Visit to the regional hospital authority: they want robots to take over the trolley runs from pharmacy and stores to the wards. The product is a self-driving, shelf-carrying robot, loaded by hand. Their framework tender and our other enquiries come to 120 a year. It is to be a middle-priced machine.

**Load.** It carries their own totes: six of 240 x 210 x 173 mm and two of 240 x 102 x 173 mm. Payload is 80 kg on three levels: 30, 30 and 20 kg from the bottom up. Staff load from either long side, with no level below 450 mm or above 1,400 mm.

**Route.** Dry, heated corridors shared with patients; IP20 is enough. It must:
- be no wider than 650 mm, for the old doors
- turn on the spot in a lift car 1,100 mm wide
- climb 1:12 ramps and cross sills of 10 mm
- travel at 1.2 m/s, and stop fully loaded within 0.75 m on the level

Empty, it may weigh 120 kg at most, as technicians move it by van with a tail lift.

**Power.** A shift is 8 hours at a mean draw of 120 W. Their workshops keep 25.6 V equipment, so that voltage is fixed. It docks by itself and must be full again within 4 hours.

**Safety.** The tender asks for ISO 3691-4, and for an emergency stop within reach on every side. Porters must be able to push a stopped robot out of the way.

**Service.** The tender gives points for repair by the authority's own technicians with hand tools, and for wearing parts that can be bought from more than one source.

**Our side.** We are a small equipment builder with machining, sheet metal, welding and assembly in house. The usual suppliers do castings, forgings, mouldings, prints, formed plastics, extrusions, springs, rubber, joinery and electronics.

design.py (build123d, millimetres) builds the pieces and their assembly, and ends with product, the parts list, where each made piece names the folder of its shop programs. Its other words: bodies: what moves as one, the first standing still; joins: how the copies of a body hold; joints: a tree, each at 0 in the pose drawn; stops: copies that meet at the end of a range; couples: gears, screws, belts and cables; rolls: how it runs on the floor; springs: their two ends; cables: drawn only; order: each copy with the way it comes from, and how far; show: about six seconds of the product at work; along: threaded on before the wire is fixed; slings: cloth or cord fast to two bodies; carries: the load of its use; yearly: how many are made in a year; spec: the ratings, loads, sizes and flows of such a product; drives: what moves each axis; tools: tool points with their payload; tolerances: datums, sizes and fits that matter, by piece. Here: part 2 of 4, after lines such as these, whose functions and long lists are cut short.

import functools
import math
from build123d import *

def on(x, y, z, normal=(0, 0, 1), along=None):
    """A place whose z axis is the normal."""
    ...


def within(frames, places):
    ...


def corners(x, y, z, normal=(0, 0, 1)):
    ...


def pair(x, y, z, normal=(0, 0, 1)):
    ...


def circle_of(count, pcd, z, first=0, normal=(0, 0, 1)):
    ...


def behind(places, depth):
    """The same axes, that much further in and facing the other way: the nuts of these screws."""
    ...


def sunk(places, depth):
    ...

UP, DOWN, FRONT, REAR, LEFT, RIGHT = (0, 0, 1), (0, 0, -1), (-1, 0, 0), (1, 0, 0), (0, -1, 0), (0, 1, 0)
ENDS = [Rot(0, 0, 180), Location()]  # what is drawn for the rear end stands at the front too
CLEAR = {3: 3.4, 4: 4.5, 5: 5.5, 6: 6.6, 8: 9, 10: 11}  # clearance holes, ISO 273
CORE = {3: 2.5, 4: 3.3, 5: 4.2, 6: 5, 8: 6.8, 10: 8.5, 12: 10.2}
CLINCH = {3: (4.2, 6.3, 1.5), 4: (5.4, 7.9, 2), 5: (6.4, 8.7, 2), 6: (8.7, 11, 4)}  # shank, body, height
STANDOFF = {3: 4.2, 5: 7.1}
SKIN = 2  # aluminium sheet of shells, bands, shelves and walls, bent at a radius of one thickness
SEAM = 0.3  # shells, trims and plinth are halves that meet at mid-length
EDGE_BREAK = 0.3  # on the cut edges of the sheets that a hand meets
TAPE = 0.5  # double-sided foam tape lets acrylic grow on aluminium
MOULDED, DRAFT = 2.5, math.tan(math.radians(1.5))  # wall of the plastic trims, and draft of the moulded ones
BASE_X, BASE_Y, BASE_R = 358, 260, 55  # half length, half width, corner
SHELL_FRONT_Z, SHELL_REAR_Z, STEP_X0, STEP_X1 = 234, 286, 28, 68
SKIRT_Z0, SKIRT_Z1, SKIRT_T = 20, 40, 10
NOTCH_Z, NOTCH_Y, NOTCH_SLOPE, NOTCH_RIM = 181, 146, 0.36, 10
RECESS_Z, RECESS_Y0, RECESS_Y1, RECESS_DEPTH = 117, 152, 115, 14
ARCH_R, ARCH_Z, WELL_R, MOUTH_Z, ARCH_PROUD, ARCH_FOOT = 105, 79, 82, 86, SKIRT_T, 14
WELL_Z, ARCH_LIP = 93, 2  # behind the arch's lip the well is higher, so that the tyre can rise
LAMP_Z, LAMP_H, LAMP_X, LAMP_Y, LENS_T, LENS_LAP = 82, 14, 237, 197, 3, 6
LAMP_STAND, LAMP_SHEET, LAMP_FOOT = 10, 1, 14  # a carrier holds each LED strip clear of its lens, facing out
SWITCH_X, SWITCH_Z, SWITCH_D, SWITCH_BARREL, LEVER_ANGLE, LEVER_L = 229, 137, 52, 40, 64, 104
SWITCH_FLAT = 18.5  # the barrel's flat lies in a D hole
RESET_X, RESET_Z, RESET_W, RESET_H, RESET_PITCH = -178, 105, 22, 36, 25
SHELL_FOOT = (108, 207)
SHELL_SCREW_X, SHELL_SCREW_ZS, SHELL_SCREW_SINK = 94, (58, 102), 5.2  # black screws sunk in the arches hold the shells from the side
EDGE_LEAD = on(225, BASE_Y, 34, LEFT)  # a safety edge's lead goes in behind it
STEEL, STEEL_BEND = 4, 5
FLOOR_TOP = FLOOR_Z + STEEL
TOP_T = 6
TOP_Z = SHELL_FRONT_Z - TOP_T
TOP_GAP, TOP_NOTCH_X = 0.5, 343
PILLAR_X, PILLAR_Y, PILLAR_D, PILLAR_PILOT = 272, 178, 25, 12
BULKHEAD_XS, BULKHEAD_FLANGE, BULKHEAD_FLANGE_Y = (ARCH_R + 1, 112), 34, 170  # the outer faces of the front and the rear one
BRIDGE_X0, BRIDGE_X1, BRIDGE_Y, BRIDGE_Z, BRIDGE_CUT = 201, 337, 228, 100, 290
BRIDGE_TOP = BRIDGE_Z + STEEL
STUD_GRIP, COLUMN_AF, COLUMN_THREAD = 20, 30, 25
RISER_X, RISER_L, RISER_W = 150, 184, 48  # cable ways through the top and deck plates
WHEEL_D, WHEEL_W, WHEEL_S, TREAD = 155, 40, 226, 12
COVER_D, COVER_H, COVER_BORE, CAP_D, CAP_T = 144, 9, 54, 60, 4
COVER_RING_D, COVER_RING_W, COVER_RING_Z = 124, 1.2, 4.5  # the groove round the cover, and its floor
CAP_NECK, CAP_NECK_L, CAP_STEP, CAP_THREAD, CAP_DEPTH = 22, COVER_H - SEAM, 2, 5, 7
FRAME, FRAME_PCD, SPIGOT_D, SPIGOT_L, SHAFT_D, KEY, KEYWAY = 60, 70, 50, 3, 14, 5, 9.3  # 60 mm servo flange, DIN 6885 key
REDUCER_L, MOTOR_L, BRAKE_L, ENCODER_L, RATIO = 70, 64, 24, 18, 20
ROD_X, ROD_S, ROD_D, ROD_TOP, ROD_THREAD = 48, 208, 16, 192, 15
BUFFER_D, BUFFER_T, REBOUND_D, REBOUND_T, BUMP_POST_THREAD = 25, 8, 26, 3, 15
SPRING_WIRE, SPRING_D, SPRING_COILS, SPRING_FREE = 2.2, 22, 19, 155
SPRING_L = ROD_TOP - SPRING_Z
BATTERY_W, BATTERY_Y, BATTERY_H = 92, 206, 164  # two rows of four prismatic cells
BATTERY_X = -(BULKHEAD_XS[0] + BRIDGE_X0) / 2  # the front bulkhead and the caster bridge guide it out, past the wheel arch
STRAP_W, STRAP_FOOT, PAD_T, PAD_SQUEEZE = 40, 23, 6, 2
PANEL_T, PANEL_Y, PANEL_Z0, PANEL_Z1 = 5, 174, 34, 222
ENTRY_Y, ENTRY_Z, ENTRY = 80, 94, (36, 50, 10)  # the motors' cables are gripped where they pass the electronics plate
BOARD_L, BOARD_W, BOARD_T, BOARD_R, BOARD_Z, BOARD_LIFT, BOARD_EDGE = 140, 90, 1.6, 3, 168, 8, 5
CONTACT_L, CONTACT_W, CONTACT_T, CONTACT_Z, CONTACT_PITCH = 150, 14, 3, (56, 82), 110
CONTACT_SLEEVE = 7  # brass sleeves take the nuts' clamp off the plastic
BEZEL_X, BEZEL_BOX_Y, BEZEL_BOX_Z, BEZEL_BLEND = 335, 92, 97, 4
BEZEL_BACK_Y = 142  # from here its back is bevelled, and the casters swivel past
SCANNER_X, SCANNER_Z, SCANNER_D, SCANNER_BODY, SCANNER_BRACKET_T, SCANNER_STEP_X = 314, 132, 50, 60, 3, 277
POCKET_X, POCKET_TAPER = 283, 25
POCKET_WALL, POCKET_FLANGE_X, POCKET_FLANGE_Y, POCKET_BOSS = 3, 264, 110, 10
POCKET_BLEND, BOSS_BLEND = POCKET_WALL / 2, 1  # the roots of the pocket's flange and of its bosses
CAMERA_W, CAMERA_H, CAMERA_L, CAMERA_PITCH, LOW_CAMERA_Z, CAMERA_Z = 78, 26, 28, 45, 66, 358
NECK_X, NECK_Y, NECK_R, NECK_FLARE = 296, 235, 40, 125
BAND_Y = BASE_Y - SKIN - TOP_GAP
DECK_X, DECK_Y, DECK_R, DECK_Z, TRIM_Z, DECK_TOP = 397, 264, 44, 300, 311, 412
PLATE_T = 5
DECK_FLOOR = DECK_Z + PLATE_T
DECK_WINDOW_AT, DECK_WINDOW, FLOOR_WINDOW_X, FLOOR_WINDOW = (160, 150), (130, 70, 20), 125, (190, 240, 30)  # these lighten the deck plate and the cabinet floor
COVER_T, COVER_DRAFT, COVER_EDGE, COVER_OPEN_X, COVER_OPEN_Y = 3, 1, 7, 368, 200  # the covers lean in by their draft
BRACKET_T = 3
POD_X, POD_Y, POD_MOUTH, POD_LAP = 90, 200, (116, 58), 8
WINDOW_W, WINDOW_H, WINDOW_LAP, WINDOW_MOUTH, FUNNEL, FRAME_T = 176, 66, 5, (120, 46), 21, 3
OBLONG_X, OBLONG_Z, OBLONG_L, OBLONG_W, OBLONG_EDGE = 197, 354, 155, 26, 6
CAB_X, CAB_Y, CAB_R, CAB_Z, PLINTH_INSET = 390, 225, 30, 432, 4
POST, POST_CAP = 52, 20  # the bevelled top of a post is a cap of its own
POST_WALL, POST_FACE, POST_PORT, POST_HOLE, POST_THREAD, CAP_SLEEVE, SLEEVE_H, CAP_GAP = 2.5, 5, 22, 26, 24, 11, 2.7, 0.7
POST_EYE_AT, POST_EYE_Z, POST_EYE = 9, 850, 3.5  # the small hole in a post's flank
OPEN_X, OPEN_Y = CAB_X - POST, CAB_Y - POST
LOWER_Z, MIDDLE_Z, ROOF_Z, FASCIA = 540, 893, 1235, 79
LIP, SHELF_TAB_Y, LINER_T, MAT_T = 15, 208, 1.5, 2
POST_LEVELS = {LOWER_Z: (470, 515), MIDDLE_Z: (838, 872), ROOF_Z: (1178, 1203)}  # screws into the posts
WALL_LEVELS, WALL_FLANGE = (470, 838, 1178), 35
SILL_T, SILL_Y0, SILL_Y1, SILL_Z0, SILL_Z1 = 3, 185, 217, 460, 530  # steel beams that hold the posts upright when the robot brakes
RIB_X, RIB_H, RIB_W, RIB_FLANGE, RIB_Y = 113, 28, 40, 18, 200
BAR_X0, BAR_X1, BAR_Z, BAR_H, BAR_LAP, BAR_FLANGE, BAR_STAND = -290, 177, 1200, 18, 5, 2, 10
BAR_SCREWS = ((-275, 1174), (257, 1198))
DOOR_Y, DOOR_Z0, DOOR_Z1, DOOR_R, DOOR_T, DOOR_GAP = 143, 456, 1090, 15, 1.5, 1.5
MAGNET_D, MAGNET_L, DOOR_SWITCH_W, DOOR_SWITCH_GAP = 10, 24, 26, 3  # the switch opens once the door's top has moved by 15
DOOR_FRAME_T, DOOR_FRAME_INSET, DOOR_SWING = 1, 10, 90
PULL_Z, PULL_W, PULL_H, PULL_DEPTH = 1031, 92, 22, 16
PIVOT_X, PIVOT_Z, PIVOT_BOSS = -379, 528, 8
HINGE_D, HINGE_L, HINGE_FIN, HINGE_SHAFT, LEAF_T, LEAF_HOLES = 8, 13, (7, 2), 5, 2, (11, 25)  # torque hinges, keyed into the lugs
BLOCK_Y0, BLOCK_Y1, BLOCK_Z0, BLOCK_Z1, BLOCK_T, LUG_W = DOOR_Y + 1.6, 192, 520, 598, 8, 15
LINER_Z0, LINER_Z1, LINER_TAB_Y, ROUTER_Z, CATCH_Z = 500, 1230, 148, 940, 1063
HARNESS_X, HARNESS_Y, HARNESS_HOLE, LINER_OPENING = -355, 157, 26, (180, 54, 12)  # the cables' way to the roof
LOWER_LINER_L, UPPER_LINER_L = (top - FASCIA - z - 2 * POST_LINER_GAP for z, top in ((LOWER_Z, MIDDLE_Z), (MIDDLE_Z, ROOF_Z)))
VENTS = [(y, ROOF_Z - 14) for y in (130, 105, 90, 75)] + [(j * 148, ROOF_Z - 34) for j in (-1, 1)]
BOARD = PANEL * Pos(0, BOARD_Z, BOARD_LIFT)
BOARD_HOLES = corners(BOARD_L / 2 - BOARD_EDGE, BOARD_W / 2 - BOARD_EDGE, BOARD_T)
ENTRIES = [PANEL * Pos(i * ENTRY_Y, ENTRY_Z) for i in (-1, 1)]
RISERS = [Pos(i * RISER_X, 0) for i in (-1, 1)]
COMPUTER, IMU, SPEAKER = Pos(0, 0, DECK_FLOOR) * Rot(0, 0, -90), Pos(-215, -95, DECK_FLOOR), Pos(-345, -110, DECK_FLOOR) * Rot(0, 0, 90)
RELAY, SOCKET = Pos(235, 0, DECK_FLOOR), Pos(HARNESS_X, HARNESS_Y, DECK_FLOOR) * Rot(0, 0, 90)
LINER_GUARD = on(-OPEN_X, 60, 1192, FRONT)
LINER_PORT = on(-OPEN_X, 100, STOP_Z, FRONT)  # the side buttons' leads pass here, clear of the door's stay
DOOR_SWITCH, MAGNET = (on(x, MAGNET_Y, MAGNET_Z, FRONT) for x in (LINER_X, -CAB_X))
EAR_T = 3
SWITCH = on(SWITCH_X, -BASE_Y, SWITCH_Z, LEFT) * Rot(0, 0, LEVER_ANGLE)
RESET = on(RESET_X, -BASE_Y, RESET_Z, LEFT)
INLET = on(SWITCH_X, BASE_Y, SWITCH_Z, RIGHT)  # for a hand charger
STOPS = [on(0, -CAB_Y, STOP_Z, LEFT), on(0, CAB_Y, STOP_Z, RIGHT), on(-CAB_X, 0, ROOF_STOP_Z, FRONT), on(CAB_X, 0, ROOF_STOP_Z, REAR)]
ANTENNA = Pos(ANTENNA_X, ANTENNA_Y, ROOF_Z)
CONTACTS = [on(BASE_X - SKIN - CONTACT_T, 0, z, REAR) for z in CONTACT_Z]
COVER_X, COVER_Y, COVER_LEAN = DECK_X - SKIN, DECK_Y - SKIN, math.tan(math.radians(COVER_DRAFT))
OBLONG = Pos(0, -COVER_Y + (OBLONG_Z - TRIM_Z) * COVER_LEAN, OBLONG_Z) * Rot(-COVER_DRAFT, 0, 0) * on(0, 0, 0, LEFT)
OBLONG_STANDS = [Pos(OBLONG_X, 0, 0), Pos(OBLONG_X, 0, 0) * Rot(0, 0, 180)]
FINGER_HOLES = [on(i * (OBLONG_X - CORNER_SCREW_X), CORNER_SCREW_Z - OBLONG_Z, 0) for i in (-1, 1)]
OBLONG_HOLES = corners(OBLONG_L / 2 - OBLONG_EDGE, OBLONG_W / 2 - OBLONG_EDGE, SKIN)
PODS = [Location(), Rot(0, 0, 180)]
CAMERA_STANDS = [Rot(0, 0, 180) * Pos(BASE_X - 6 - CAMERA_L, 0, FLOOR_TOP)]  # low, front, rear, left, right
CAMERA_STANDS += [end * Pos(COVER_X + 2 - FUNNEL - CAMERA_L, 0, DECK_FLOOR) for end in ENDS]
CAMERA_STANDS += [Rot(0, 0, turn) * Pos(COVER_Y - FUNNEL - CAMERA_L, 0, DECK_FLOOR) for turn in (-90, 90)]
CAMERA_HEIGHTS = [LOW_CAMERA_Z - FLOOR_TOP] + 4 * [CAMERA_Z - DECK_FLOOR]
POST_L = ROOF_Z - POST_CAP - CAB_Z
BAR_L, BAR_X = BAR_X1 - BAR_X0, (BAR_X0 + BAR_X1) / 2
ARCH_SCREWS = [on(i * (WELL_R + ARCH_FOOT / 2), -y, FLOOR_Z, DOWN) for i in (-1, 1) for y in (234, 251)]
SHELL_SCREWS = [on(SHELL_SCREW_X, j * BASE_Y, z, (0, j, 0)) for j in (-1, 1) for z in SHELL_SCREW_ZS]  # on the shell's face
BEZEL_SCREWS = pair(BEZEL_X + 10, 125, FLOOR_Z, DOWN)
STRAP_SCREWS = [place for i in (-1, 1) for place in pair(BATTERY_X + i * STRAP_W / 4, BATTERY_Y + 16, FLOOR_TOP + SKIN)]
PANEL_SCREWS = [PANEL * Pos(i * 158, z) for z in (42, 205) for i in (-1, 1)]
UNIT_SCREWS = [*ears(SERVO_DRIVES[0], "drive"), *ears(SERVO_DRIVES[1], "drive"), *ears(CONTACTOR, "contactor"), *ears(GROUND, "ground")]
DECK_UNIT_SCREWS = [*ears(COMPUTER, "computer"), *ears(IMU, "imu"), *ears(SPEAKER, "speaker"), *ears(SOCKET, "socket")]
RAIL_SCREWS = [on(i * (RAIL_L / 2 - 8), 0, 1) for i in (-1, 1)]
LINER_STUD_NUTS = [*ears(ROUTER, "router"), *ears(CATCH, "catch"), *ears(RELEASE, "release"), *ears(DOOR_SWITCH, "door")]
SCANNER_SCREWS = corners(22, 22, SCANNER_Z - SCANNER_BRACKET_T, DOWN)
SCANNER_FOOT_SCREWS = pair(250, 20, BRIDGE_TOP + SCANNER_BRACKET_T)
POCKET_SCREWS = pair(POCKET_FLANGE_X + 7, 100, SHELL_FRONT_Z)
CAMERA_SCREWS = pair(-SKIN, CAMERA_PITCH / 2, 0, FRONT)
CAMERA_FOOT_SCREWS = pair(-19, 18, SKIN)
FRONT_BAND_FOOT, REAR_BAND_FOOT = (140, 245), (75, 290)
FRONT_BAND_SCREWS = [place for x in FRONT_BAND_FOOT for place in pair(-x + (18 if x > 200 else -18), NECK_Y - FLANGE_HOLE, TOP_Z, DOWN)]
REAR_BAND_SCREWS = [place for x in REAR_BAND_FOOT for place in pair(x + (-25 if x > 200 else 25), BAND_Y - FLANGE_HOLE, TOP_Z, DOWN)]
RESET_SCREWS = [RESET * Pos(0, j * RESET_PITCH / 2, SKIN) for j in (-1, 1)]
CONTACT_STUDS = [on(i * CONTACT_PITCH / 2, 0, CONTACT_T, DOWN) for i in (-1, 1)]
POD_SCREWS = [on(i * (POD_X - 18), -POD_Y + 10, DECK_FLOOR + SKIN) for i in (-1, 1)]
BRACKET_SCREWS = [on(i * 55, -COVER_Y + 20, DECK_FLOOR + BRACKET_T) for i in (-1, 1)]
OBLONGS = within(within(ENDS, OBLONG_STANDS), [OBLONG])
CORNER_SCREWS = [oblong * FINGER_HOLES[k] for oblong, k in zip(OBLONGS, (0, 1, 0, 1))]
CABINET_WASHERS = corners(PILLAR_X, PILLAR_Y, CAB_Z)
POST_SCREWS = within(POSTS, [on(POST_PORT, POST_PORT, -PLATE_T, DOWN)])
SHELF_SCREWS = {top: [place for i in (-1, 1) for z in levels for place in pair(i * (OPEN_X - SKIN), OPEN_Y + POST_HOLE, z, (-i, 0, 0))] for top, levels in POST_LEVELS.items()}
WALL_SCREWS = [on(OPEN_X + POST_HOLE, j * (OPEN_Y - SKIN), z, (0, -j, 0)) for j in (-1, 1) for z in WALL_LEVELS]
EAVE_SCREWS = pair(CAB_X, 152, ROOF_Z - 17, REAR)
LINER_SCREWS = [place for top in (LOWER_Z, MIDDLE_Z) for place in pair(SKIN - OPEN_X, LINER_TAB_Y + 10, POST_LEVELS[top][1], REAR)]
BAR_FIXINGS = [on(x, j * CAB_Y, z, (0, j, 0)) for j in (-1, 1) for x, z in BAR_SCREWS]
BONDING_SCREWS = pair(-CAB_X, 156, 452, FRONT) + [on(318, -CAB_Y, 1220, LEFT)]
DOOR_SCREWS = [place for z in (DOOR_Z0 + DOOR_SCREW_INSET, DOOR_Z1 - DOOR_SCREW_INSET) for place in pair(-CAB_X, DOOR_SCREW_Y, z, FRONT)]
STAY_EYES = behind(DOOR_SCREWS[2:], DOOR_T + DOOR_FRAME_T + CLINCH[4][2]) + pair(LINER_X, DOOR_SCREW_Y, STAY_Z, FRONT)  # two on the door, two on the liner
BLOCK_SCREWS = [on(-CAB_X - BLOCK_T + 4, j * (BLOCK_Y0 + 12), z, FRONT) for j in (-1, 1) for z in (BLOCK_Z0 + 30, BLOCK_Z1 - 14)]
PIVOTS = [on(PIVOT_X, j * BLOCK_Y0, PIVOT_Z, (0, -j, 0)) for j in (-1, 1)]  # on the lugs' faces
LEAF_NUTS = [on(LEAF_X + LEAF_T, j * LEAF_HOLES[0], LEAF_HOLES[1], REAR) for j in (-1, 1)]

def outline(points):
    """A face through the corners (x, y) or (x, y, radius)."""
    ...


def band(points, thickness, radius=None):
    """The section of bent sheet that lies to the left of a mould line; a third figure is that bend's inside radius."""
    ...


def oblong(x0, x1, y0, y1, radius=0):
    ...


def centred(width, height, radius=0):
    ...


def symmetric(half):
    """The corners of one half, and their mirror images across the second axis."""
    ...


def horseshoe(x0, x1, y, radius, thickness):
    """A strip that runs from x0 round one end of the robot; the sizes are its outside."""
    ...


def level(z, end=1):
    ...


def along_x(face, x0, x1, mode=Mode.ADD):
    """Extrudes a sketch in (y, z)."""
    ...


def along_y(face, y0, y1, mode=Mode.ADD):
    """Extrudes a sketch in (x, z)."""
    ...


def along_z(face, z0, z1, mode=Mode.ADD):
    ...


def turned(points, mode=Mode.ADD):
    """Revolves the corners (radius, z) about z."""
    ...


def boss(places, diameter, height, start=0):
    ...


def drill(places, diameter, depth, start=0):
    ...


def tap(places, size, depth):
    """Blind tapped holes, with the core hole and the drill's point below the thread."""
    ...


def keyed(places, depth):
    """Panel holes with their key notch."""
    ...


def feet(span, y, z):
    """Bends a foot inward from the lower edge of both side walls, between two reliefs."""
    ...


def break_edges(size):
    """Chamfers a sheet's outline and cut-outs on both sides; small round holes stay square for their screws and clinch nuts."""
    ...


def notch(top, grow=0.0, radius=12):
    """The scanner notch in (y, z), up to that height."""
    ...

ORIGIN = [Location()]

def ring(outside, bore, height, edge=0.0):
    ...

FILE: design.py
def make_wheel_cover():
    with BuildPart() as cover:
        turned([(COVER_BORE / 2, 0), (COVER_D / 2, 0), (COVER_D / 2, 3.5, 2), (CAP_D / 2 + 14, COVER_H, 100), (COVER_BORE / 2, COVER_H)])
        revolve(Plane.XZ * oblong((COVER_RING_D - COVER_RING_W) / 2, (COVER_RING_D + COVER_RING_W) / 2, COVER_RING_Z, COVER_H), Axis.Z, mode=Mode.SUBTRACT)
    return cover.part


CAP_PROFILE = [(CAP_NECK / 2, -CAP_NECK_L), (CAP_NECK / 2, -CAP_STEP), (COVER_BORE / 2 - 0.3, -CAP_STEP), (COVER_BORE / 2 - 0.3, 0), (CAP_D / 2, 0), (CAP_D / 2, CAP_T - 1.5), (CAP_D / 2 - 1.5, CAP_T)]


def make_centre_cap():
    """It is screwed by hand onto a stud in the hub, and its rim clamps the cover."""
    with BuildPart() as cap:
        turned([(0, -CAP_NECK_L), *CAP_PROFILE, (0, CAP_T)])
        tap([on(0, 0, -CAP_NECK_L, DOWN)], CAP_THREAD, CAP_DEPTH)
    return cap.part


def make_suspension_spring():
    return ring(SPRING_D, SPRING_D - 2 * SPRING_WIRE, SPRING_L)


def make_rebound_buffer():
    return ring(REBOUND_D, ROD_D + 0.5, REBOUND_T)


def make_bump_buffer():
    with BuildPart() as buffer:
        boss(ORIGIN, BUFFER_D, BUFFER_T)
    return buffer.part


# Covers of the base

def base_shell(end, top):
    """The wall round one end, with what both ends have: arches, low recess, lamp slots and feet."""
    extrude(level(FLOOR_TOP, end) * horseshoe(SEAM, BASE_X, BASE_Y, BASE_R, SKIN), top - FLOOR_TOP)
    low, cut, step = WELL_R + ARCH_FOOT + 1, WELL_R + 4, FLOOR_TOP + 22
    along_y(outline(symmetric([(low, 0), (low, step), (cut, step), (cut, WELL_Z + cut, cut)])), -BASE_Y - 1, BASE_Y + 1, Mode.SUBTRACT)
    wall = sorted((end * (BASE_X - 5), end * (BASE_X + 1)))
    along_x(outline(symmetric([(RECESS_Y0, SKIRT_Z1), (RECESS_Y1, RECESS_Z, 14)])), *wall, Mode.SUBTRACT)
    for side in (-1, 1):
        along_y(oblong(end * LAMP_X, end * (BASE_X + 20), LAMP_Z - LAMP_H / 2, LAMP_Z + LAMP_H / 2, LAMP_H / 2), *sorted((side * (BASE_Y - BASE_R), side * (BASE_Y + 1))), Mode.SUBTRACT)
        along_x(oblong(side * LAMP_Y, side * (BASE_Y + 20), LAMP_Z - LAMP_H / 2, LAMP_Z + LAMP_H / 2, LAMP_H / 2), *wall, Mode.SUBTRACT)
    drill([ENDS[end > 0] * EDGE_LEAD], 6, SKIN, -SKIN)
    feet([end * x for x in SHELL_FOOT], BASE_Y, FLOOR_TOP)
    drill(within([ENDS[end > 0]], SHELL_SCREWS), CLINCH[4][0], SKIN)
    return wall


def make_front_shell(edge=EDGE_BREAK):
    with BuildPart() as shell:
        wall = base_shell(-1, SHELL_FRONT_Z)
        along_x(outline(notch(SHELL_FRONT_Z + 1)), *wall, Mode.SUBTRACT)
        drill([RESET], 11, SKIN)
        drill(RESET_SCREWS, CLINCH[3][0], SKIN, SKIN)
        break_edges(edge)
    return shell.part


def make_rear_shell(edge=EDGE_BREAK):
    with BuildPart() as shell:
        wall = base_shell(1, SHELL_REAR_Z)
        step = [(-5, SHELL_FRONT_Z), (STEP_X0, SHELL_FRONT_Z, 20), (STEP_X1, SHELL_REAR_Z, 15), (STEP_X1 + 30, SHELL_REAR_Z), (STEP_X1 + 30, DECK_Z), (-5, DECK_Z)]
        along_y(outline(step), -BASE_Y - 1, BASE_Y + 1, Mode.SUBTRACT)
        along_x(outline(notch(TOP_Z)), *wall, Mode.SUBTRACT)  # window of the rear scanner
        with BuildSketch(Plane(SWITCH)):
            Circle(SWITCH_BARREL / 2 + 0.25)
            add(oblong(SWITCH_FLAT + 0.25, SWITCH_D, -SWITCH_D, SWITCH_D), mode=Mode.SUBTRACT)
        extrude(amount=-SKIN, mode=Mode.SUBTRACT)
        keyed([INLET], SKIN)
        break_edges(edge)
    return shell.part


def notch_ring(face, thickness):
    with BuildPart() as rim:
        along_x(outline(notch(TOP_Z - 0.5, NOTCH_RIM)), face - thickness, face)
        along_x(outline(notch(TOP_Z)), 0, BASE_X, Mode.SUBTRACT)
    return rim.part


def make_notch_rim():
    return notch_ring(BASE_X - SKIN - TAPE, NOTCH_RIM)


def make_rim_tape():
    return notch_ring(BASE_X - SKIN, TAPE)


def pocket_form(wall):
    """The scanner's pocket with a wall round it, run on out through the shell."""
    mouth, far = BASE_X - SKIN - NOTCH_RIM, BASE_X + 30
    spread = POCKET_TAPER / (mouth - POCKET_X)

    def section(z):
        back, half = POCKET_X - wall - (z - NOTCH_Z) * DRAFT, NOTCH_Y + 1.1 * wall + (z - NOTCH_Z) * NOTCH_SLOPE
        narrow, wide = (half + (x - mouth) * spread for x in (back, far))
        return level(z) * outline([(back, -narrow), (far, -wide), (far, wide), (back, narrow)])

    with BuildPart() as form:
        loft([section(NOTCH_Z - wall), section(TOP_Z)])
        fillet(form.edges().filter_by(lambda e: e.center().Z < TOP_Z - 1 and e.center().X < far - 1), 3 + wall)
    return form.part


def make_scanner_pocket():
    """Its back wall turns into the flange at an even thickness."""
    mouth, under, root = BASE_X - SKIN - TAPE - NOTCH_RIM - SEAM, TOP_Z - POCKET_WALL, TOP_Z - 2 * POCKET_WALL
    back = lambda z: (POCKET_X - (z - NOTCH_Z) * DRAFT, z)
    outside = lambda z: (back(z)[0] - POCKET_WALL, z)
    flange = [(POCKET_FLANGE_X, TOP_Z), (*back(TOP_Z), POCKET_BLEND + POCKET_WALL), back(root), outside(root), (*outside(under), POCKET_BLEND), (POCKET_FLANGE_X, under)]
    with BuildPart() as pocket:
        add(pocket_form(POCKET_WALL))
        add(pocket_form(0), mode=Mode.SUBTRACT)
        along_y(oblong(POCKET_FLANGE_X, SCANNER_X, root, SHELL_FRONT_Z), -POCKET_FLANGE_Y, POCKET_FLANGE_Y, Mode.SUBTRACT)
        along_y(outline(flange), -POCKET_FLANGE_Y, POCKET_FLANGE_Y)
        fillet(pocket.faces().sort_by(Axis.X)[0].edges().filter_by(Axis.Z), 4)
        with Locations(*behind(POCKET_SCREWS, TOP_T)):
            Cone(5, 5 - POCKET_BOSS * DRAFT, POCKET_BOSS, align=(Align.CENTER, Align.CENTER, Align.MIN))
        underside = pocket.faces().filter_by(Plane.XY).filter_by_position(Axis.Z, under - 0.1, under + 0.1)[0]
        fillet([edge for wire in underside.inner_wires() for edge in wire.edges()], BOSS_BLEND)
        along_y(outline([(mouth, NOTCH_Z - POCKET_WALL), (BASE_X + 40, NOTCH_Z - POCKET_WALL), (BASE_X + 40, TOP_Z), (mouth - 1, TOP_Z)]), -BASE_Y, BASE_Y, Mode.SUBTRACT)
        drill(POCKET_SCREWS, 5, POCKET_BOSS, TOP_T)
        drill([Pos(SCANNER_X, 0, NOTCH_Z)], SCANNER_D + 3, POCKET_WALL)
    return pocket.part


def low_block(face_x):
    """The dark recess low in an end of the base, with a box standing in it."""
    mouth, floor = BASE_X - SKIN - SEAM, BASE_X - SKIN - RECESS_DEPTH
    along_x(outline(symmetric([(RECESS_Y0 + 5, FLOOR_TOP), (RECESS_Y0 + 5, SKIRT_Z1), (RECESS_Y1 + 4, RECESS_Z + 5, 16)])), BEZEL_X, mouth)
    trapezoid = lambda x, inset: Plane.YZ.offset(x) * outline(symmetric([(RECESS_Y0 - inset, SKIRT_Z1), (RECESS_Y1 - inset / 2, RECESS_Z - inset / 2, 14)]))
    loft([trapezoid(floor, 14), trapezoid(mouth, 0)], mode=Mode.SUBTRACT)
    box = lambda x, grow: Plane.YZ.offset(x) * outline(symmetric([(BEZEL_BOX_Y + grow, SKIRT_Z1), (BEZEL_BOX_Y + grow, BEZEL_BOX_Z + grow / 2, 5)]))
    loft([box(floor, 8), box(face_x, 0)])
    fillet(edges().filter_by(lambda e: abs(e.center().X - face_x) < 0.01 and e.center().Z > SKIRT_Z1 + 1), BEZEL_BLEND)
    for side in (-1, 1):
        bevel = [(BEZEL_X, BEZEL_BACK_Y), (BASE_X, BEZEL_BACK_Y + BASE_X - BEZEL_X), (BEZEL_X, BASE_Y)]
        along_z(outline([(x, side * y) for x, y in bevel]), FLOOR_TOP, BRIDGE_Z, Mode.SUBTRACT)
    drill(BEZEL_SCREWS, 5, 10, STEEL)


def make_low_bezel():
    with BuildPart() as bezel:
        low_block(BASE_X - 3)
        along_x(Pos(0, LOW_CAMERA_Z) * centred(CAMERA_W + 2, CAMERA_H + 2, 9), BEZEL_X, BASE_X, Mode.SUBTRACT)
    return bezel.part


def make_charge_block():
    with BuildPart() as block:
        low_block(BASE_X - SKIN - CONTACT_T)
        drill(behind(within(CONTACTS, CONTACT_STUDS), 0), CONTACT_SLEEVE + 0.3, 30)
    return block.part


def make_charge_contact():
    with BuildPart() as contact:
        with BuildSketch():
            SlotOverall(CONTACT_L, CONTACT_W)
        extrude(amount=CONTACT_T)
        drill(behind(CONTACT_STUDS, 0), 4, CONTACT_T)
    return contact.part


def make_wheel_arch():
    arch = lambda radius, centre, bottom: outline(symmetric([(radius, bottom), (radius, centre + radius, radius)]))
    face = -BASE_Y - ARCH_PROUD
    with BuildPart() as trim:
        along_y(arch(ARCH_R, ARCH_Z, SKIRT_Z0), face, -BASE_Y - SEAM)
        along_y(arch(WELL_R + 3, WELL_Z, FLOOR_TOP), -BASE_Y - SEAM, -WHEEL_S)
        along_y(oblong(-WELL_R - ARCH_FOOT, WELL_R + ARCH_FOOT, FLOOR_TOP, FLOOR_TOP + 20), -BASE_Y - SEAM, -WHEEL_S)
        chamfer(trim.faces().sort_by(Axis.Y)[0].edges().filter_by(lambda e: e.center().Z > SKIRT_Z0 + 1), 4)
        along_y(arch(WELL_R, MOUTH_Z, 0), face - 1, 0, Mode.SUBTRACT)
        along_y(arch(WELL_R, WELL_Z, 0), face + ARCH_LIP, 0, Mode.SUBTRACT)
        drill(ARCH_SCREWS, 5, 10, STEEL)
        seats = SHELL_SCREWS[:2] + within(ENDS[:1], SHELL_SCREWS[2:])
        boss(seats, 10, SEAM)
        drill(seats, CLEAR[4] + 0.3, ARCH_PROUD, -ARCH_PROUD)
        drill(seats, 8, SHELL_SCREW_SINK, -ARCH_PROUD)
    return trim.part


def corner_strip(inset, thickness, lap, height):
    x, y = BASE_X - inset, BASE_Y - inset
    with BuildPart() as strip:
        along_z(band([(x, LAMP_Y - lap), (x, y), (LAMP_X - lap, y)], thickness, BASE_R - inset - thickness), -height / 2, height / 2)
    return strip.part


def make_corner_lens():
    return corner_strip(SKIN, LENS_T, LENS_LAP, LAMP_H + 2 * LENS_LAP)


def make_corner_light_carrier():
    x, y = BASE_X - SKIN, BASE_Y - SKIN
    x0, y0, radius = LAMP_X - LENS_LAP - 2, LAMP_Y - LENS_LAP - 2, BASE_R - SKIN - LAMP_STAND - LAMP_SHEET
    line = [(x, y0 - LAMP_FOOT), (x, y0), (x - LAMP_STAND, y0), (x - LAMP_STAND, y - LAMP_STAND, radius), (x0, y - LAMP_STAND), (x0, y), (x0 - LAMP_FOOT, y)]
    with BuildPart() as carrier:
        along_z(band(line, LAMP_SHEET), -LAMP_H / 2 - LENS_LAP, LAMP_H / 2 + LENS_LAP)
    return carrier.part


def make_reset_plate():
    with BuildPart() as plate:
        with BuildSketch():
            SlotOverall(RESET_H, RESET_W, rotation=90)
            Circle(5.15, mode=Mode.SUBTRACT)  # clears the M10 x 0.75 of the button
        extrude(amount=SKIN)
        drill(pair(0, RESET_PITCH / 2, SKIN), CLEAR[3], SKIN)
    return plate.part


def make_front_band(edge=EDGE_BREAK):
    flare = (STEP_X1 - 20, BAND_Y - SKIN - 0.7)
    with BuildPart() as neck:
        line = [(flare[0], -flare[1]), (NECK_FLARE, -NECK_Y), (NECK_X, -NECK_Y, NECK_R - SKIN), (NECK_X, NECK_Y, NECK_R - SKIN), (NECK_FLARE, NECK_Y), flare]
        extrude(level(SHELL_FRONT_Z, -1) * band(line, SKIN), DECK_Z - SHELL_FRONT_Z - 0.5)
        feet([-x for x in FRONT_BAND_FOOT], NECK_Y, SHELL_FRONT_Z)
        drill(FRONT_BAND_SCREWS, CLINCH[5][0], SKIN, TOP_T)
        break_edges(edge)
    return neck.part


def make_rear_band(edge=EDGE_BREAK):
    with BuildPart() as neck:
        extrude(level(SHELL_FRONT_Z) * horseshoe(-STEP_X1, BASE_X - SKIN - TOP_GAP, BAND_Y, BASE_R - SKIN - TOP_GAP, SKIN), DECK_Z - SHELL_FRONT_Z - 0.5)
        along_y(outline([(-STEP_X1, SHELL_FRONT_Z), (18 - STEP_X1, SHELL_FRONT_Z), (-STEP_X1, DECK_Z - 2)]), -BASE_Y, BASE_Y, Mode.SUBTRACT)
        feet(REAR_BAND_FOOT, BAND_Y, SHELL_FRONT_Z)
        drill(REAR_BAND_SCREWS, CLINCH[5][0], SKIN, TOP_T)
        break_edges(edge)
    return neck.part


# Mounts in the base

def make_scanner_bracket():
    shelf = SCANNER_Z - SCANNER_BRACKET_T
    with BuildPart() as bracket:
        along_y(band([(236, BRIDGE_TOP), (SCANNER_STEP_X, BRIDGE_TOP), (SCANNER_STEP_X, shelf), (SCANNER_X + SCANNER_BODY / 2, shelf)], SCANNER_BRACKET_T, 4), -32, 32)
        drill(SCANNER_FOOT_SCREWS, CLEAR[4], SCANNER_BRACKET_T)
        drill(within([Pos(SCANNER_X, 0)], SCANNER_SCREWS), CLEAR[4], SCANNER_BRACKET_T)
    return bracket.part


def make_camera_bracket():
    low, high = CAMERA_HEIGHTS[:2]
    with BuildPart() as bracket:
        along_y(band([(-27, 0), (0, 0), (0, high + 13)], SKIN), -30, 30)
        along_x(oblong(-9, 9, low - 8, high + 7, 4), -SKIN, 0, Mode.SUBTRACT)
        drill(within([Pos(0, 0, low), Pos(0, 0, high)], CAMERA_SCREWS), CLEAR[3], SKIN)
        drill(CAMERA_FOOT_SCREWS, CLEAR[4], SKIN)
    return bracket.part


BATTERY_TOP = FLOOR_TOP + BATTERY_H


def make_battery_strap():
    y, top = BATTERY_Y + SKIN + 1, BATTERY_TOP + PAD_T - PAD_SQUEEZE
    with BuildPart() as strap:
        line = symmetric([(y - SKIN, top), (y - SKIN, FLOOR_TOP), (y + STRAP_FOOT, FLOOR_TOP)])
        along_x(band([*line[3:], *line[:3]], SKIN), BATTERY_X - STRAP_W / 2, BATTERY_X + STRAP_W / 2)
        drill(STRAP_SCREWS, CLEAR[4] + 0.3, SKIN)
    return strap.part


def make_battery_pad():
    with BuildPart() as pad:
        along_z(centred(STRAP_W, 2 * BATTERY_Y - 20, 3), 0, PAD_T)
    return pad.part


def make_electronics_plate():
    with BuildPart() as plate:
        along_x(oblong(-PANEL_Y, PANEL_Y, PANEL_Z0, PANEL_Z1, 5), BULKHEAD_XS[1], BULKHEAD_XS[1] + PANEL_T)
        for entry in ENTRIES:
            extrude(entry * centred(*ENTRY), -PANEL_T, mode=Mode.SUBTRACT)
        drill(PANEL_SCREWS, CLEAR[4] + 0.5, PANEL_T)
        drill(UNIT_SCREWS, 4, PANEL_T, EAR_T)
        drill(within([BOARD], BOARD_HOLES), STANDOFF[3], PANEL_T, BOARD_T + BOARD_LIFT)
    return plate.part


def make_power_board():
    with BuildPart() as board:
        with BuildSketch():
            RectangleRounded(BOARD_L, BOARD_W, BOARD_R)
        extrude(amount=BOARD_T)
        drill(BOARD_HOLES, 3.2, BOARD_T)
    return board.part


# Deck

LOWER_COLUMN_L, UPPER_COLUMN_L = DECK_Z - SHELL_FRONT_Z, CAB_Z - PLATE_T - DECK_FLOOR


def column(length):
    with BuildPart() as part:
        with BuildSketch():
            RegularPolygon(COLUMN_AF / 2, 6, major_radius=False)
        extrude(amount=length)
        tap([on(0, 0, 0, DOWN), on(0, 0, length)], 10, COLUMN_THREAD)
    return part.part


def make_lower_column():
    return column(LOWER_COLUMN_L)


def make_upper_column():
    return column(UPPER_COLUMN_L)


def make_deck_plate():
    with BuildPart() as plate:
        with BuildSketch(level(DECK_Z)):
            RectangleRounded(2 * COVER_X, 2 * COVER_Y, DECK_R - SKIN)
            with Locations(*RISERS):
                SlotOverall(RISER_L, RISER_W, rotation=90, mode=Mode.SUBTRACT)
            with Locations(*corners(*DECK_WINDOW_AT, 0)):
                RectangleRounded(*DECK_WINDOW, mode=Mode.SUBTRACT)
        extrude(amount=PLATE_T)
        drill(corners(PILLAR_X, PILLAR_Y, DECK_FLOOR), 12, PLATE_T)
        drill(within([SPEAKER], ORIGIN + circle_of(6, 28, 0)), 7, PLATE_T)
        drill(DECK_UNIT_SCREWS, 4, PLATE_T, EAR_T)
        drill(within([RELAY], RAIL_SCREWS), 4, PLATE_T, 1)
        drill(within(PODS, POD_SCREWS), 4, PLATE_T, SKIN)
        drill(within(CAMERA_STANDS[1:], CAMERA_FOOT_SCREWS), 4, PLATE_T, SKIN)
        drill(within(within(ENDS, OBLONG_STANDS), BRACKET_SCREWS), 5, PLATE_T, BRACKET_T)
    return plate.part


def make_deck_trim(edge=EDGE_BREAK):
    with BuildPart() as trim:
        along_z(horseshoe(SEAM, DECK_X, DECK_Y, DECK_R, SKIN), DECK_Z, TRIM_Z)
        break_edges(edge)
    return trim.part


@functools.cache
def deck_form(wall, bottom=TRIM_Z + SEAM):
    """The deck's outside, or the room that lies a wall's thickness within it."""
    inset = lambda z: wall + (z - TRIM_Z) * COVER_LEAN
    section = lambda z: level(z) * centred(2 * (COVER_X - inset(z)), 2 * (COVER_Y - inset(z)), DECK_R - SKIN - inset(z))
    with BuildPart() as form:
        extrude(section(bottom), DECK_TOP - wall - bottom, taper=COVER_DRAFT)
        fillet(form.faces().sort_by(Axis.Z)[-1].edges(), COVER_EDGE - wall)
    return form.part

def make_deck_cover():
    with BuildPart() as cover:
        add(deck_form(0))
        add(deck_form(COVER_T, TRIM_Z - 5), mode=Mode.SUBTRACT)
        split(bisect_by=Plane.YZ.offset(POD_X + SEAM))
        along_z(oblong(0, COVER_OPEN_X, -COVER_OPEN_Y, COVER_OPEN_Y, 15), DECK_TOP - 10, DECK_TOP + 1, Mode.SUBTRACT)
        along_x(Pos(0, CAMERA_Z) * centred(WINDOW_W - 2 * WINDOW_LAP, WINDOW_H - 2 * WINDOW_LAP, 6), COVER_X - 10, DECK_X, Mode.SUBTRACT)
        drill(within(OBLONGS[2:], OBLONG_HOLES), CLEAR[4], 10)
        drill(CORNER_SCREWS[2:], CLEAR[3] + 0.4, 10, -1)
    return cover.part


def funnel_room(mouth, wall=0.0):
    """A camera's window, which narrows from the face of its frame to a short throat."""
    throat = lambda z, grow: level(z) * centred(CAMERA_W + 2 + 2 * grow, CAMERA_H + 2 + 2 * grow, 9 + grow)
    with BuildPart() as room:
        loft([level(FRAME_T) * centred(mouth[0] + 2.6 * wall, mouth[1] + 2.6 * wall, 6 + wall), throat(FRAME_T - FUNNEL, 1.1 * wall + 0.1), throat(-FUNNEL, wall)], ruled=True)
    return room.part


def make_deck_bezel():
    rib = [size - 2 * WINDOW_LAP - 0.6 for size in (WINDOW_W, WINDOW_H)]
    with BuildPart() as bezel:
        along_z(centred(WINDOW_W, WINDOW_H, 10), 0, FRAME_T)
        chamfer(bezel.faces().sort_by(Axis.Z)[-1].edges(), 1.5)
        for side in (-1, 1):  # these find the cover's window
            along_z(Pos(side * (rib[0] / 2 - 0.8), 0) * centred(1.6, rib[1] - 14), -3, 0)
        add(funnel_room(WINDOW_MOUTH, MOULDED))
        fillet(bezel.faces().filter_by(Plane.XY).filter_by(lambda f: abs(f.center().Z) < 0.01)[0].inner_wires().sort_by(SortBy.LENGTH)[-1].edges(), 1)
        add(funnel_room(WINDOW_MOUTH), mode=Mode.SUBTRACT)
    return bezel.part


def make_pod_window():
    with BuildPart() as window:
        along_z(centred(*[size + 2 * POD_LAP for size in POD_MOUTH], 10), 0, FRAME_T)
        add(funnel_room(POD_MOUTH, MOULDED))
        add(funnel_room(POD_MOUTH), mode=Mode.SUBTRACT)
    return window.part


def make_camera_pod():
    face = SEAM - COVER_Y
    with BuildPart() as pod:
        along_x(band([(-POD_Y, DECK_TOP), (face, DECK_TOP), (face, DECK_FLOOR), (20 - POD_Y, DECK_FLOOR)], SKIN), -POD_X, POD_X)
        along_z(oblong(36 - POD_X, POD_X - 36, face + 20, 0, 6), DECK_FLOOR, DECK_FLOOR + SKIN, Mode.SUBTRACT)
        along_y(Pos(0, CAMERA_Z) * centred(*POD_MOUTH, 6), face, face + SKIN, Mode.SUBTRACT)
        drill(POD_SCREWS, CLEAR[4], SKIN)
    return pod.part


def make_oblong_plate():
    with BuildPart() as plate:
        along_z(centred(OBLONG_L, OBLONG_W, 5), 0, SKIN)
        drill(OBLONG_HOLES, CLEAR[3], SKIN)
    return plate.part


def make_cover_bracket():
    wall = lambda z: (COVER_T / math.cos(math.radians(COVER_DRAFT)) - COVER_Y + (z - TRIM_Z) * COVER_LEAN, z)
    with BuildPart() as bracket:
        along_x(band([wall(OBLONG_Z + 16), wall(DECK_FLOOR), (30 - COVER_Y, DECK_FLOOR)], BRACKET_T), -OBLONG_L / 2 - 2, OBLONG_L / 2 + 2)
        for hole in FINGER_HOLES:  # one finger takes the cover's corner screw; with two, all four brackets are alike
            x, z, way = hole.position.X, hole.position.Y, math.copysign(1, hole.position.X)
            finger = [(way * (OBLONG_L / 2 + 2), 10), (x + 6 * way, z - 4, 4), (x + 6 * way, z + 6, 4), (x - 5 * way, z + 6, 4), (way * (OBLONG_L / 2 - 14), 10)]
            extrude(OBLONG * Pos(0, 0, -COVER_T) * outline(finger), -BRACKET_T)
        extrude(OBLONG * Pos(0, -8) * centred(OBLONG_L - 45, 28, 6), -10, mode=Mode.SUBTRACT)
        drill(within([OBLONG], OBLONG_HOLES + FINGER_HOLES), 3, 10)
        drill(BRACKET_SCREWS, CLEAR[6], BRACKET_T)
    return bracket.part


# Cabinet

def make_cabinet_floor():
    inset = PLINTH_INSET + SKIN
    with BuildPart() as floor:
        with BuildSketch(level(CAB_Z - PLATE_T)):
            RectangleRounded(2 * (CAB_X - inset), 2 * (CAB_Y - inset), CAB_R - inset)
            with Locations((-FLOOR_WINDOW_X, 0), (FLOOR_WINDOW_X, 0)):
                RectangleRounded(*FLOOR_WINDOW, mode=Mode.SUBTRACT)
            with Locations((HARNESS_X, HARNESS_Y)):
                Circle(HARNESS_HOLE / 2, mode=Mode.SUBTRACT)
        extrude(amount=PLATE_T)
        drill(CABINET_WASHERS, 12, PLATE_T)
        drill(POST_SCREWS, CLEAR[8], PLATE_T)
    return floor.part


def make_plinth():
    with BuildPart() as plinth:
        along_z(horseshoe(SEAM, CAB_X - PLINTH_INSET, CAB_Y - PLINTH_INSET, CAB_R - PLINTH_INSET, SKIN), DECK_TOP + 0.5, CAB_Z)
    return plinth.part


POST_OUTLINE = [(0, 0, 1), (POST, 0, 1), (POST, POST, CAB_R), (0, POST, 1)]
POST_HOLES = [place for levels in POST_LEVELS.values() for z in levels for place in (on(0, POST_HOLE, z - CAB_Z, FRONT), on(POST_HOLE, 0, z - CAB_Z, LEFT))]
POST_FLANK_HOLE = on(POST_EYE_AT, POST, POST_EYE_Z - CAB_Z, RIGHT)


@functools.cache
def post_section():
    """The extrusion: a tube with two thick faces for screws, and a port for M8 on a web."""
    with BuildSketch() as section:
        add(outline(POST_OUTLINE))
        far = POST - POST_WALL
        add(outline([(POST_FACE, POST_FACE), (far, POST_FACE, 1), (far, far, CAB_R - POST_WALL), (POST_FACE, far, 1)]), mode=Mode.SUBTRACT)
        with Locations((POST_PORT / 2 + 1, POST_PORT / 2 + 1)):
            Rectangle(POST_PORT * 1.2, 4, rotation=45)
        with Locations((POST_PORT, POST_PORT)):
            Circle(7.5)
            Circle(CORE[8] / 2, mode=Mode.SUBTRACT)
    return section.sketch


def make_post():
    with BuildPart() as post:
        extrude(post_section(), POST_L)
        drill([on(POST_PORT, POST_PORT, 0, DOWN), on(POST_PORT, POST_PORT, POST_L)], 8, POST_THREAD)
        drill(POST_HOLES, 5, POST_FACE)
        drill([POST_FLANK_HOLE], POST_EYE, POST_WALL)
    return post.part


def post_cap_form(wall):
    top, lean = POST_CAP - wall, POST_CAP * DRAFT
    plan = lambda near, far, radius: outline([(near, near, 1), (far, near, 1), (far, far, radius), (near, far, 1)])
    with BuildPart() as form:
        loft([plan(CAP_GAP + wall, POST - wall, CAB_R - wall), level(top) * plan(CAP_GAP + wall + lean, POST - 3 - wall, POST - 8 - 2 * wall)])
    return form.part


def post_cap_well(wall, mode):
    radius = 7.3 + wall
    with Locations((POST_PORT, POST_PORT, MOULDED * (wall == 0))):
        Cone(radius, radius + POST_CAP * DRAFT, POST_CAP, align=(Align.CENTER, Align.CENTER, Align.MIN), mode=mode)


def post_cap_hollow():
    with BuildPart() as hollow:
        add(post_cap_form(MOULDED))
        post_cap_well(2, Mode.SUBTRACT)
        fillet(hollow.faces().sort_by(Axis.Z)[-1].edges(), 0.8)
    return hollow.part


def make_post_cap():
    with BuildPart() as cap:
        add(post_cap_form(0))
        add(post_cap_hollow(), mode=Mode.SUBTRACT)
        post_cap_well(0, Mode.SUBTRACT)
        drill([Pos(POST_PORT, POST_PORT, MOULDED)], CAP_SLEEVE, MOULDED)
    return cap.part


def shelf(top, fascia, tongues):
    """A pan with two deep fascias. Tabs at its ends lie on the posts; a tongue reaches between two posts to the end wall."""
    root, depth = OPEN_X - 3 * SKIN, POST_LEVELS[top][0] - 10
    tab = lambda end, x, bottom: band([(end * x, bottom), (end * x, top), (end * root, top)][::end], SKIN)
    along_x(band(symmetric([(CAB_Y - LIP, top - fascia), (CAB_Y, top - fascia), (CAB_Y, top)]), SKIN), SEAM - OPEN_X, OPEN_X - SEAM)
    for end in (-1, 1):
        inner = OPEN_Y + SKIN if end in tongues else LINER_TAB_Y
        reach = CAB_Y - 2 * SKIN - 0.5
        along_z(oblong(end * root, end * OPEN_X, -reach, reach), top - SKIN, top, Mode.SUBTRACT)
        for side in (-1, 1):
            along_y(tab(end, OPEN_X, depth), *sorted((side * inner, side * SHELF_TAB_Y)))
        if end in tongues:
            along_y(tab(end, CAB_X - SKIN - (top != ROOF_Z) * SKIN, top - 26), 2 * SKIN + 0.5 - OPEN_Y, OPEN_Y - 2 * SKIN - 0.5)
        else:
            along_z(oblong(end * root, end * (OPEN_X - SEAM), SKIN - inner, inner - SKIN), top - SKIN, top)
    drill(SHELF_SCREWS[top], CLEAR[5] + 0.5, SKIN)


def make_lower_shelf(edge=EDGE_BREAK):
    with BuildPart() as pan:
        shelf(LOWER_Z, LOWER_Z - CAB_Z, [1])
        drill(LINER_SCREWS[:2], CLEAR[5], SKIN)
        drill(corners(PILLAR_X, PILLAR_Y, LOWER_Z), 24, SKIN)  # the cabinet's bolts go in here, under the mat
        break_edges(edge)
    return pan.part


def make_middle_shelf(edge=EDGE_BREAK):
    with BuildPart() as pan:
        shelf(MIDDLE_Z, FASCIA, [1])
        drill(LINER_SCREWS[2:], CLEAR[5], SKIN)
        keyed(STOPS[:2], SKIN)
        break_edges(edge)
    return pan.part


def make_roof(edge=EDGE_BREAK):
    with BuildPart() as pan:
        shelf(ROOF_Z, FASCIA, [-1, 1])
        along_x(oblong(-24, 24, ROOF_Z - 40, ROOF_Z - 12, 4), -CAB_X, CAB_X, Mode.SUBTRACT)  # clears the stop buttons' nuts
        along_y(oblong(BAR_X0, BAR_X1, BAR_Z - BAR_H / 2, BAR_Z + BAR_H / 2, BAR_H / 2), -CAB_Y, CAB_Y, Mode.SUBTRACT)
        drill(BAR_FIXINGS, CLEAR[5], SKIN)
        drill(within(ENDS, EAVE_SCREWS), CLINCH[4][0], SKIN, SKIN)
        drill(BONDING_SCREWS[2:], CLEAR[4], SKIN)
        drill([ANTENNA], 12.5, SKIN)
        break_edges(edge)
    return pan.part


def make_shelf_stiffener():
    with BuildPart() as hat:
        half = [(RIB_W / 2, -RIB_H), (RIB_W / 2, -SKIN), (RIB_W / 2 + RIB_FLANGE, -SKIN)]
        along_y(band([*[(-x, z) for x, z in half[::-1]], *half], SKIN), -RIB_Y, RIB_Y)
    return hat.part


def make_sill():
    x = OPEN_X - SKIN
    with BuildPart() as sill:
        along_z(band(symmetric([(x, SILL_Y0), (x, SILL_Y1)]), SILL_T), SILL_Z0, SILL_Z1)
        drill(sunk(SHELF_SCREWS[LOWER_Z][1::2], -SILL_T), CLEAR[5] + 0.5, SILL_T)
    return sill.part


def end_wall(end):
    flange = CAB_X - WALL_FLANGE
    extrude(level(CAB_Z, end) * horseshoe(flange, CAB_X, OPEN_Y, 2 * SKIN, SKIN), ROOF_Z - CAB_Z)
    frame = [ENDS[end > 0]]
    drill(within(frame, WALL_SCREWS), CLEAR[5] + 0.5, SKIN)
    drill(within(frame, EAVE_SCREWS), CLEAR[4], SKIN)
    keyed([STOPS[2 + (end > 0)]], SKIN)


def door_outline(grow=0.0):
    return oblong(-DOOR_Y - grow, DOOR_Y + grow, DOOR_Z0 - grow, DOOR_Z1 + grow, DOOR_R + grow)


def make_front_wall(edge=EDGE_BREAK):
    with BuildPart() as wall:
        end_wall(-1)
        along_x(door_outline(DOOR_GAP), -CAB_X, SKIN - CAB_X, Mode.SUBTRACT)
        along_x(centred(2 * (BLOCK_Y0 + LUG_W + 1), 2 * PIVOT_BOSS + 1, 1).moved(Pos(0, PIVOT_Z)), -CAB_X, SKIN - CAB_X, Mode.SUBTRACT)
        drill(BLOCK_SCREWS, CLINCH[4][0], SKIN, BLOCK_T - 4)
        drill(BONDING_SCREWS[:2], CLEAR[4], SKIN)
        drill([on(-CAB_X, y, z, FRONT) for y, z in VENTS], 3.5, SKIN)
        break_edges(edge)
    return wall.part


def make_rear_wall(edge=EDGE_BREAK):
    with BuildPart() as wall:
        end_wall(1)
        break_edges(edge)
    return wall.part


def make_front_liner():
    with BuildPart() as liner:
        along_z(horseshoe(-OPEN_X - 16, -OPEN_X, OPEN_Y - 0.5, 2 * SKIN, SKIN), LINER_Z0, LINER_Z1)
        along_x(oblong(1 - LINER_TAB_Y, LINER_TAB_Y - 1, 0, LOWER_Z - SKIN), -OPEN_X - SKIN, -OPEN_X, Mode.SUBTRACT)
        extrude(LINER_GUARD * centred(*LINER_OPENING), SKIN, mode=Mode.SUBTRACT)
        drill([LINER_PORT], HARNESS_HOLE, SKIN, -SKIN)
        drill(LINER_SCREWS, CLINCH[4][0], SKIN, SKIN)
        drill(sunk(LINER_STUD_NUTS, EAR_T), 4, SKIN)
        drill(STAY_EYES[2:], CLEAR[4], SKIN)
    return liner.part


def make_rear_liner():
    with BuildPart() as liner:
        along_x(oblong(SKIN + 3 - OPEN_Y, OPEN_Y - SKIN - 3, LOWER_Z - 15, ROOF_Z - FASCIA + 15), CAB_X - SKIN - LINER_T, CAB_X - SKIN)
    return liner.part


def post_liner(length, edge):
    with BuildPart() as liner:
        along_z(centred(POST - 3, length, 1), 0, LINER_T)
        break_edges(edge)
    return liner.part


def make_lower_post_liner(edge=EDGE_BREAK):
    return post_liner(LOWER_LINER_L, edge)


def make_upper_post_liner(edge=EDGE_BREAK):
    return post_liner(UPPER_LINER_L, edge)


def mat(length, width):
    with BuildPart() as part:
        along_z(centred(length, width, 4), 0, MAT_T)
    return part.part


BAY_MAT_L = POST - 5


def make_shelf_mat():
    return mat(2 * OPEN_X - 4, 2 * CAB_Y - 10)


def make_bay_mat():
    return mat(BAY_MAT_L, 2 * OPEN_Y - 6)


def make_roof_mat():
    return mat(2 * OPEN_X - 4, 2 * OPEN_Y - 20)


def make_light_bar():
    with BuildPart() as lens:
        along_z(centred(BAR_L + 2 * BAR_LAP, BAR_H + 2 * BAR_LAP, 4), -BAR_FLANGE, 0)
        along_z(centred(BAR_L - 0.6, BAR_H - 0.6, BAR_H / 2 - 0.3), 0, SKIN + 1)
    return lens.part


def make_light_bar_tape():
    with BuildPart() as tape:
        along_z(centred(BAR_L + 2 * BAR_LAP, BAR_H + 2 * BAR_LAP, 4), -TAPE, 0)
        along_z(centred(BAR_L, BAR_H, BAR_H / 2), -TAPE, 0, Mode.SUBTRACT)
    return tape.part


def make_light_carrier():
    with BuildPart() as carrier:
        along_z(oblong(BAR_X0 - 2, BAR_SCREWS[1][0] + 14, BAR_SCREWS[0][1] - 10, BAR_Z + 14, 3), 0, SKIN)
        drill([Pos(x, z, SKIN) for x, z in BAR_SCREWS], STANDOFF[5], SKIN)
    return carrier.part


def make_door_skin(edge=EDGE_BREAK):
    with BuildPart() as skin:
        along_x(door_outline(), -CAB_X, DOOR_T - CAB_X)
        along_x(Pos(0, PULL_Z) * centred(PULL_W, PULL_H, 3), -CAB_X, 0, Mode.SUBTRACT)
        drill(DOOR_SCREWS, CLEAR[4], DOOR_T)
        drill([MAGNET], CLEAR[MAGNET_D], DOOR_T)
        break_edges(edge)
    return skin.part


def make_door_frame():
    with BuildPart() as frame:
        section = level(DOOR_Z0 + DOOR_FRAME_INSET, -1) * horseshoe(-PIVOT_X - PIVOT_BOSS, CAB_X - DOOR_T, DOOR_Y, 2 * DOOR_FRAME_T, DOOR_FRAME_T)
        extrude(section, DOOR_Z1 - DOOR_Z0 - 2 * DOOR_FRAME_INSET)
        along_x(oblong(-105, 105, DOOR_Z0 + 45, PULL_Z + 21, 10), -CAB_X, PIVOT_X, Mode.SUBTRACT)
        drill(DOOR_SCREWS, CLINCH[4][0], DOOR_FRAME_T, DOOR_T)
        drill([MAGNET], CLEAR[MAGNET_D], DOOR_FRAME_T, DOOR_T)
        drill(within(PIVOTS, LEAF_NUTS), 4, DOOR_FRAME_T, LEAF_T)
        along_y(oblong(PIVOT_X - HINGE_SHAFT / 2 - 0.5, 0, PIVOT_Z - HINGE_SHAFT / 2 - 0.5, PIVOT_Z + HINGE_SHAFT / 2 + 0.5, 1), -DOOR_Y, DOOR_Y, Mode.SUBTRACT)
    return frame.part


def make_door_pull():
    back = DOOR_T - CAB_X
    with BuildPart() as pull:
        along_x(Pos(0, PULL_Z) * centred(PULL_W + 16, PULL_H + 16, 5), back, back + PULL_DEPTH)
        along_x(Pos(0, PULL_Z + 2) * centred(PULL_W, PULL_H + 4, 3), back, back + PULL_DEPTH - 2, Mode.SUBTRACT)
    return pull.part


def hinge_barrel(place, diameter, mode):
    """The finned body of a torque hinge, and its seat."""
    extrude(place * centred(diameter, diameter, diameter / 2), -HINGE_L, mode=mode)
    extrude(place * oblong(-HINGE_FIN[0], 0, -HINGE_FIN[1] / 2, HINGE_FIN[1] / 2), -HINGE_L, mode=mode)


def pivot_block(side):
    face, index = -CAB_X - BLOCK_T, side > 0
    with BuildPart() as block:
        along_x(oblong(side * BLOCK_Y0, side * BLOCK_Y1, BLOCK_Z0, BLOCK_Z1, 5), face, -CAB_X)
        chamfer(block.faces().sort_by(Axis.X)[0].edges(), 1)
        lug = [(-CAB_X - 4, BLOCK_Z0), (PIVOT_X + PIVOT_BOSS, BLOCK_Z0, 4), (PIVOT_X + PIVOT_BOSS, PIVOT_Z + PIVOT_BOSS, 4), (-CAB_X - 4, PIVOT_Z + PIVOT_BOSS)]
        along_y(outline(lug), *sorted((side * BLOCK_Y0, side * (BLOCK_Y0 + LUG_W))))
        screws = BLOCK_SCREWS[2 * index:2 * index + 2]
        drill(screws, CLEAR[4], BLOCK_T)
        drill(screws, 8.5, 4, -4)
        hinge_barrel(PIVOTS[index], HINGE_D + 0.05, Mode.SUBTRACT)  # the seat prints a tenth small, and grips
        drill([on(face, side * (BLOCK_Y1 - 18), (BLOCK_Z0 + BLOCK_Z1) / 2, FRONT)], 7, 4)
    return block.part


def make_left_pivot_block():
    return pivot_block(-1)


def make_right_pivot_block():
    return pivot_block(1)



def servo_flange(z0, z1):
    along_z(centred(FRAME, FRAME, 4), z0, z1)


def make_reducer_housing():
    """Two planetary stages; z = 0 is the motor's flange."""
    with BuildPart() as housing:
        boss(ORIGIN, FRAME - 2, REDUCER_L)
        servo_flange(0, 14)
        servo_flange(REDUCER_L - 10, REDUCER_L)
        boss(ORIGIN, SPIGOT_D - 0.02, SPIGOT_L, REDUCER_L)
        turned([(0, 0), (25, 0), (25, 4), (22, 4), (22, REDUCER_L - 14), (8.55, REDUCER_L - 14), (8.55, REDUCER_L + SPIGOT_L), (0, REDUCER_L + SPIGOT_L)], Mode.SUBTRACT)
        drill(circle_of(4, FRAME_PCD, REDUCER_L, 45), 5, 10)
        drill(circle_of(4, FRAME_PCD, 0, 45, DOWN), 4, 14)
        drill([on(0, FRAME / 2, 20, RIGHT)], 8, 10)  # for the key that clamps the motor's shaft
    return housing.part


KEY_Z, KEY_L = REDUCER_L + 8, 20


def make_reducer_output():
    with BuildPart() as output:
        top = REDUCER_L + SPIGOT_L
        turned([(5.05, 32), (21, 32), (21, REDUCER_L - 14.1), (8.5, REDUCER_L - 14.1), (8.5, top), (SHAFT_D / 2 - 0.01, top), (SHAFT_D / 2 - 0.01, REDUCER_L + 30), (0, REDUCER_L + 30), (0, 48.1), (5.05, 48.1)])
        along_z(oblong(4, 8, 0.01 - KEY / 2, KEY / 2 - 0.01), KEY_Z, KEY_Z + KEY_L, Mode.SUBTRACT)
    return output.part


def make_reducer_sun():
    with BuildPart() as sun:
        turned([(SHAFT_D / 2, 6), (15, 6), (15, 31.9), (5, 31.9), (5, 48), (0, 48), (0, 29), (SHAFT_D / 2, 29)])
    return sun.part


def make_key():
    with BuildPart() as key:
        along_z(oblong(4, 4 + KEY, -KEY / 2, KEY / 2), KEY_Z, KEY_Z + KEY_L)
    return key.part


def make_motor_housing():
    """z = 0 is the rear face."""
    with BuildPart() as housing:
        boss(ORIGIN, FRAME - 2, MOTOR_L)
        servo_flange(MOTOR_L - 8, MOTOR_L)
        boss(ORIGIN, 49.98, 3, MOTOR_L)
        along_y(oblong(-9, 9, 12, 30, 2), 26, 38)
        turned([(0, 0), (4.05, 0), (4.05, 10), (26, 10), (26, MOTOR_L - 8), (7.05, MOTOR_L - 8), (7.05, MOTOR_L + 3), (0, MOTOR_L + 3)], Mode.SUBTRACT)
        drill(circle_of(4, FRAME_PCD, MOTOR_L, 45), CLEAR[4], 8)
        drill(circle_of(3, 48, 0, 30, DOWN), 3, 8)
    return housing.part


def make_motor_stator():
    with BuildPart() as stator:
        turned([(16, 13), (26, 13), (26, MOTOR_L - 11), (16, MOTOR_L - 11)])
    return stator.part


def make_motor_rotor():
    with BuildPart() as rotor:
        tail = -BRAKE_L - ENCODER_L + 5
        turned([(0, tail), (4, tail), (4, 10.1), (7, 10.1), (7, 13), (15.5, 13), (15.5, MOTOR_L - 11), (9, MOTOR_L - 11), (9, MOTOR_L - 8.1), (7, MOTOR_L - 8.1), (7, MOTOR_L + 27), (0, MOTOR_L + 27)])
    return rotor.part


def make_brake():
    with BuildPart() as brake:
        boss(ORIGIN, 56, BRAKE_L)
        along_y(oblong(-5, 5, 4, 14, 2), 26, 33)
        turned([(0, 0), (5, 0), (5, 15), (20, 15), (20, 21), (8, 21), (8, BRAKE_L), (0, BRAKE_L)], Mode.SUBTRACT)
        drill(circle_of(3, 48, BRAKE_L, 30), CLEAR[3], BRAKE_L)
        drill(circle_of(2, 46, 0, 0, DOWN), 3, 8)
    return brake.part


def make_encoder():
    with BuildPart() as encoder:
        boss(ORIGIN, 38, ENCODER_L)
        along_z(centred(54, 9, 4), ENCODER_L - 2, ENCODER_L)
        along_y(oblong(-5, 5, 2, 12, 2), 17, 26)
        turned([(0, 3), (15, 3), (15, 14), (4.5, 14), (4.5, ENCODER_L), (0, ENCODER_L)], Mode.SUBTRACT)
        drill(circle_of(2, 46, ENCODER_L), CLEAR[3], 2)
    return encoder.part
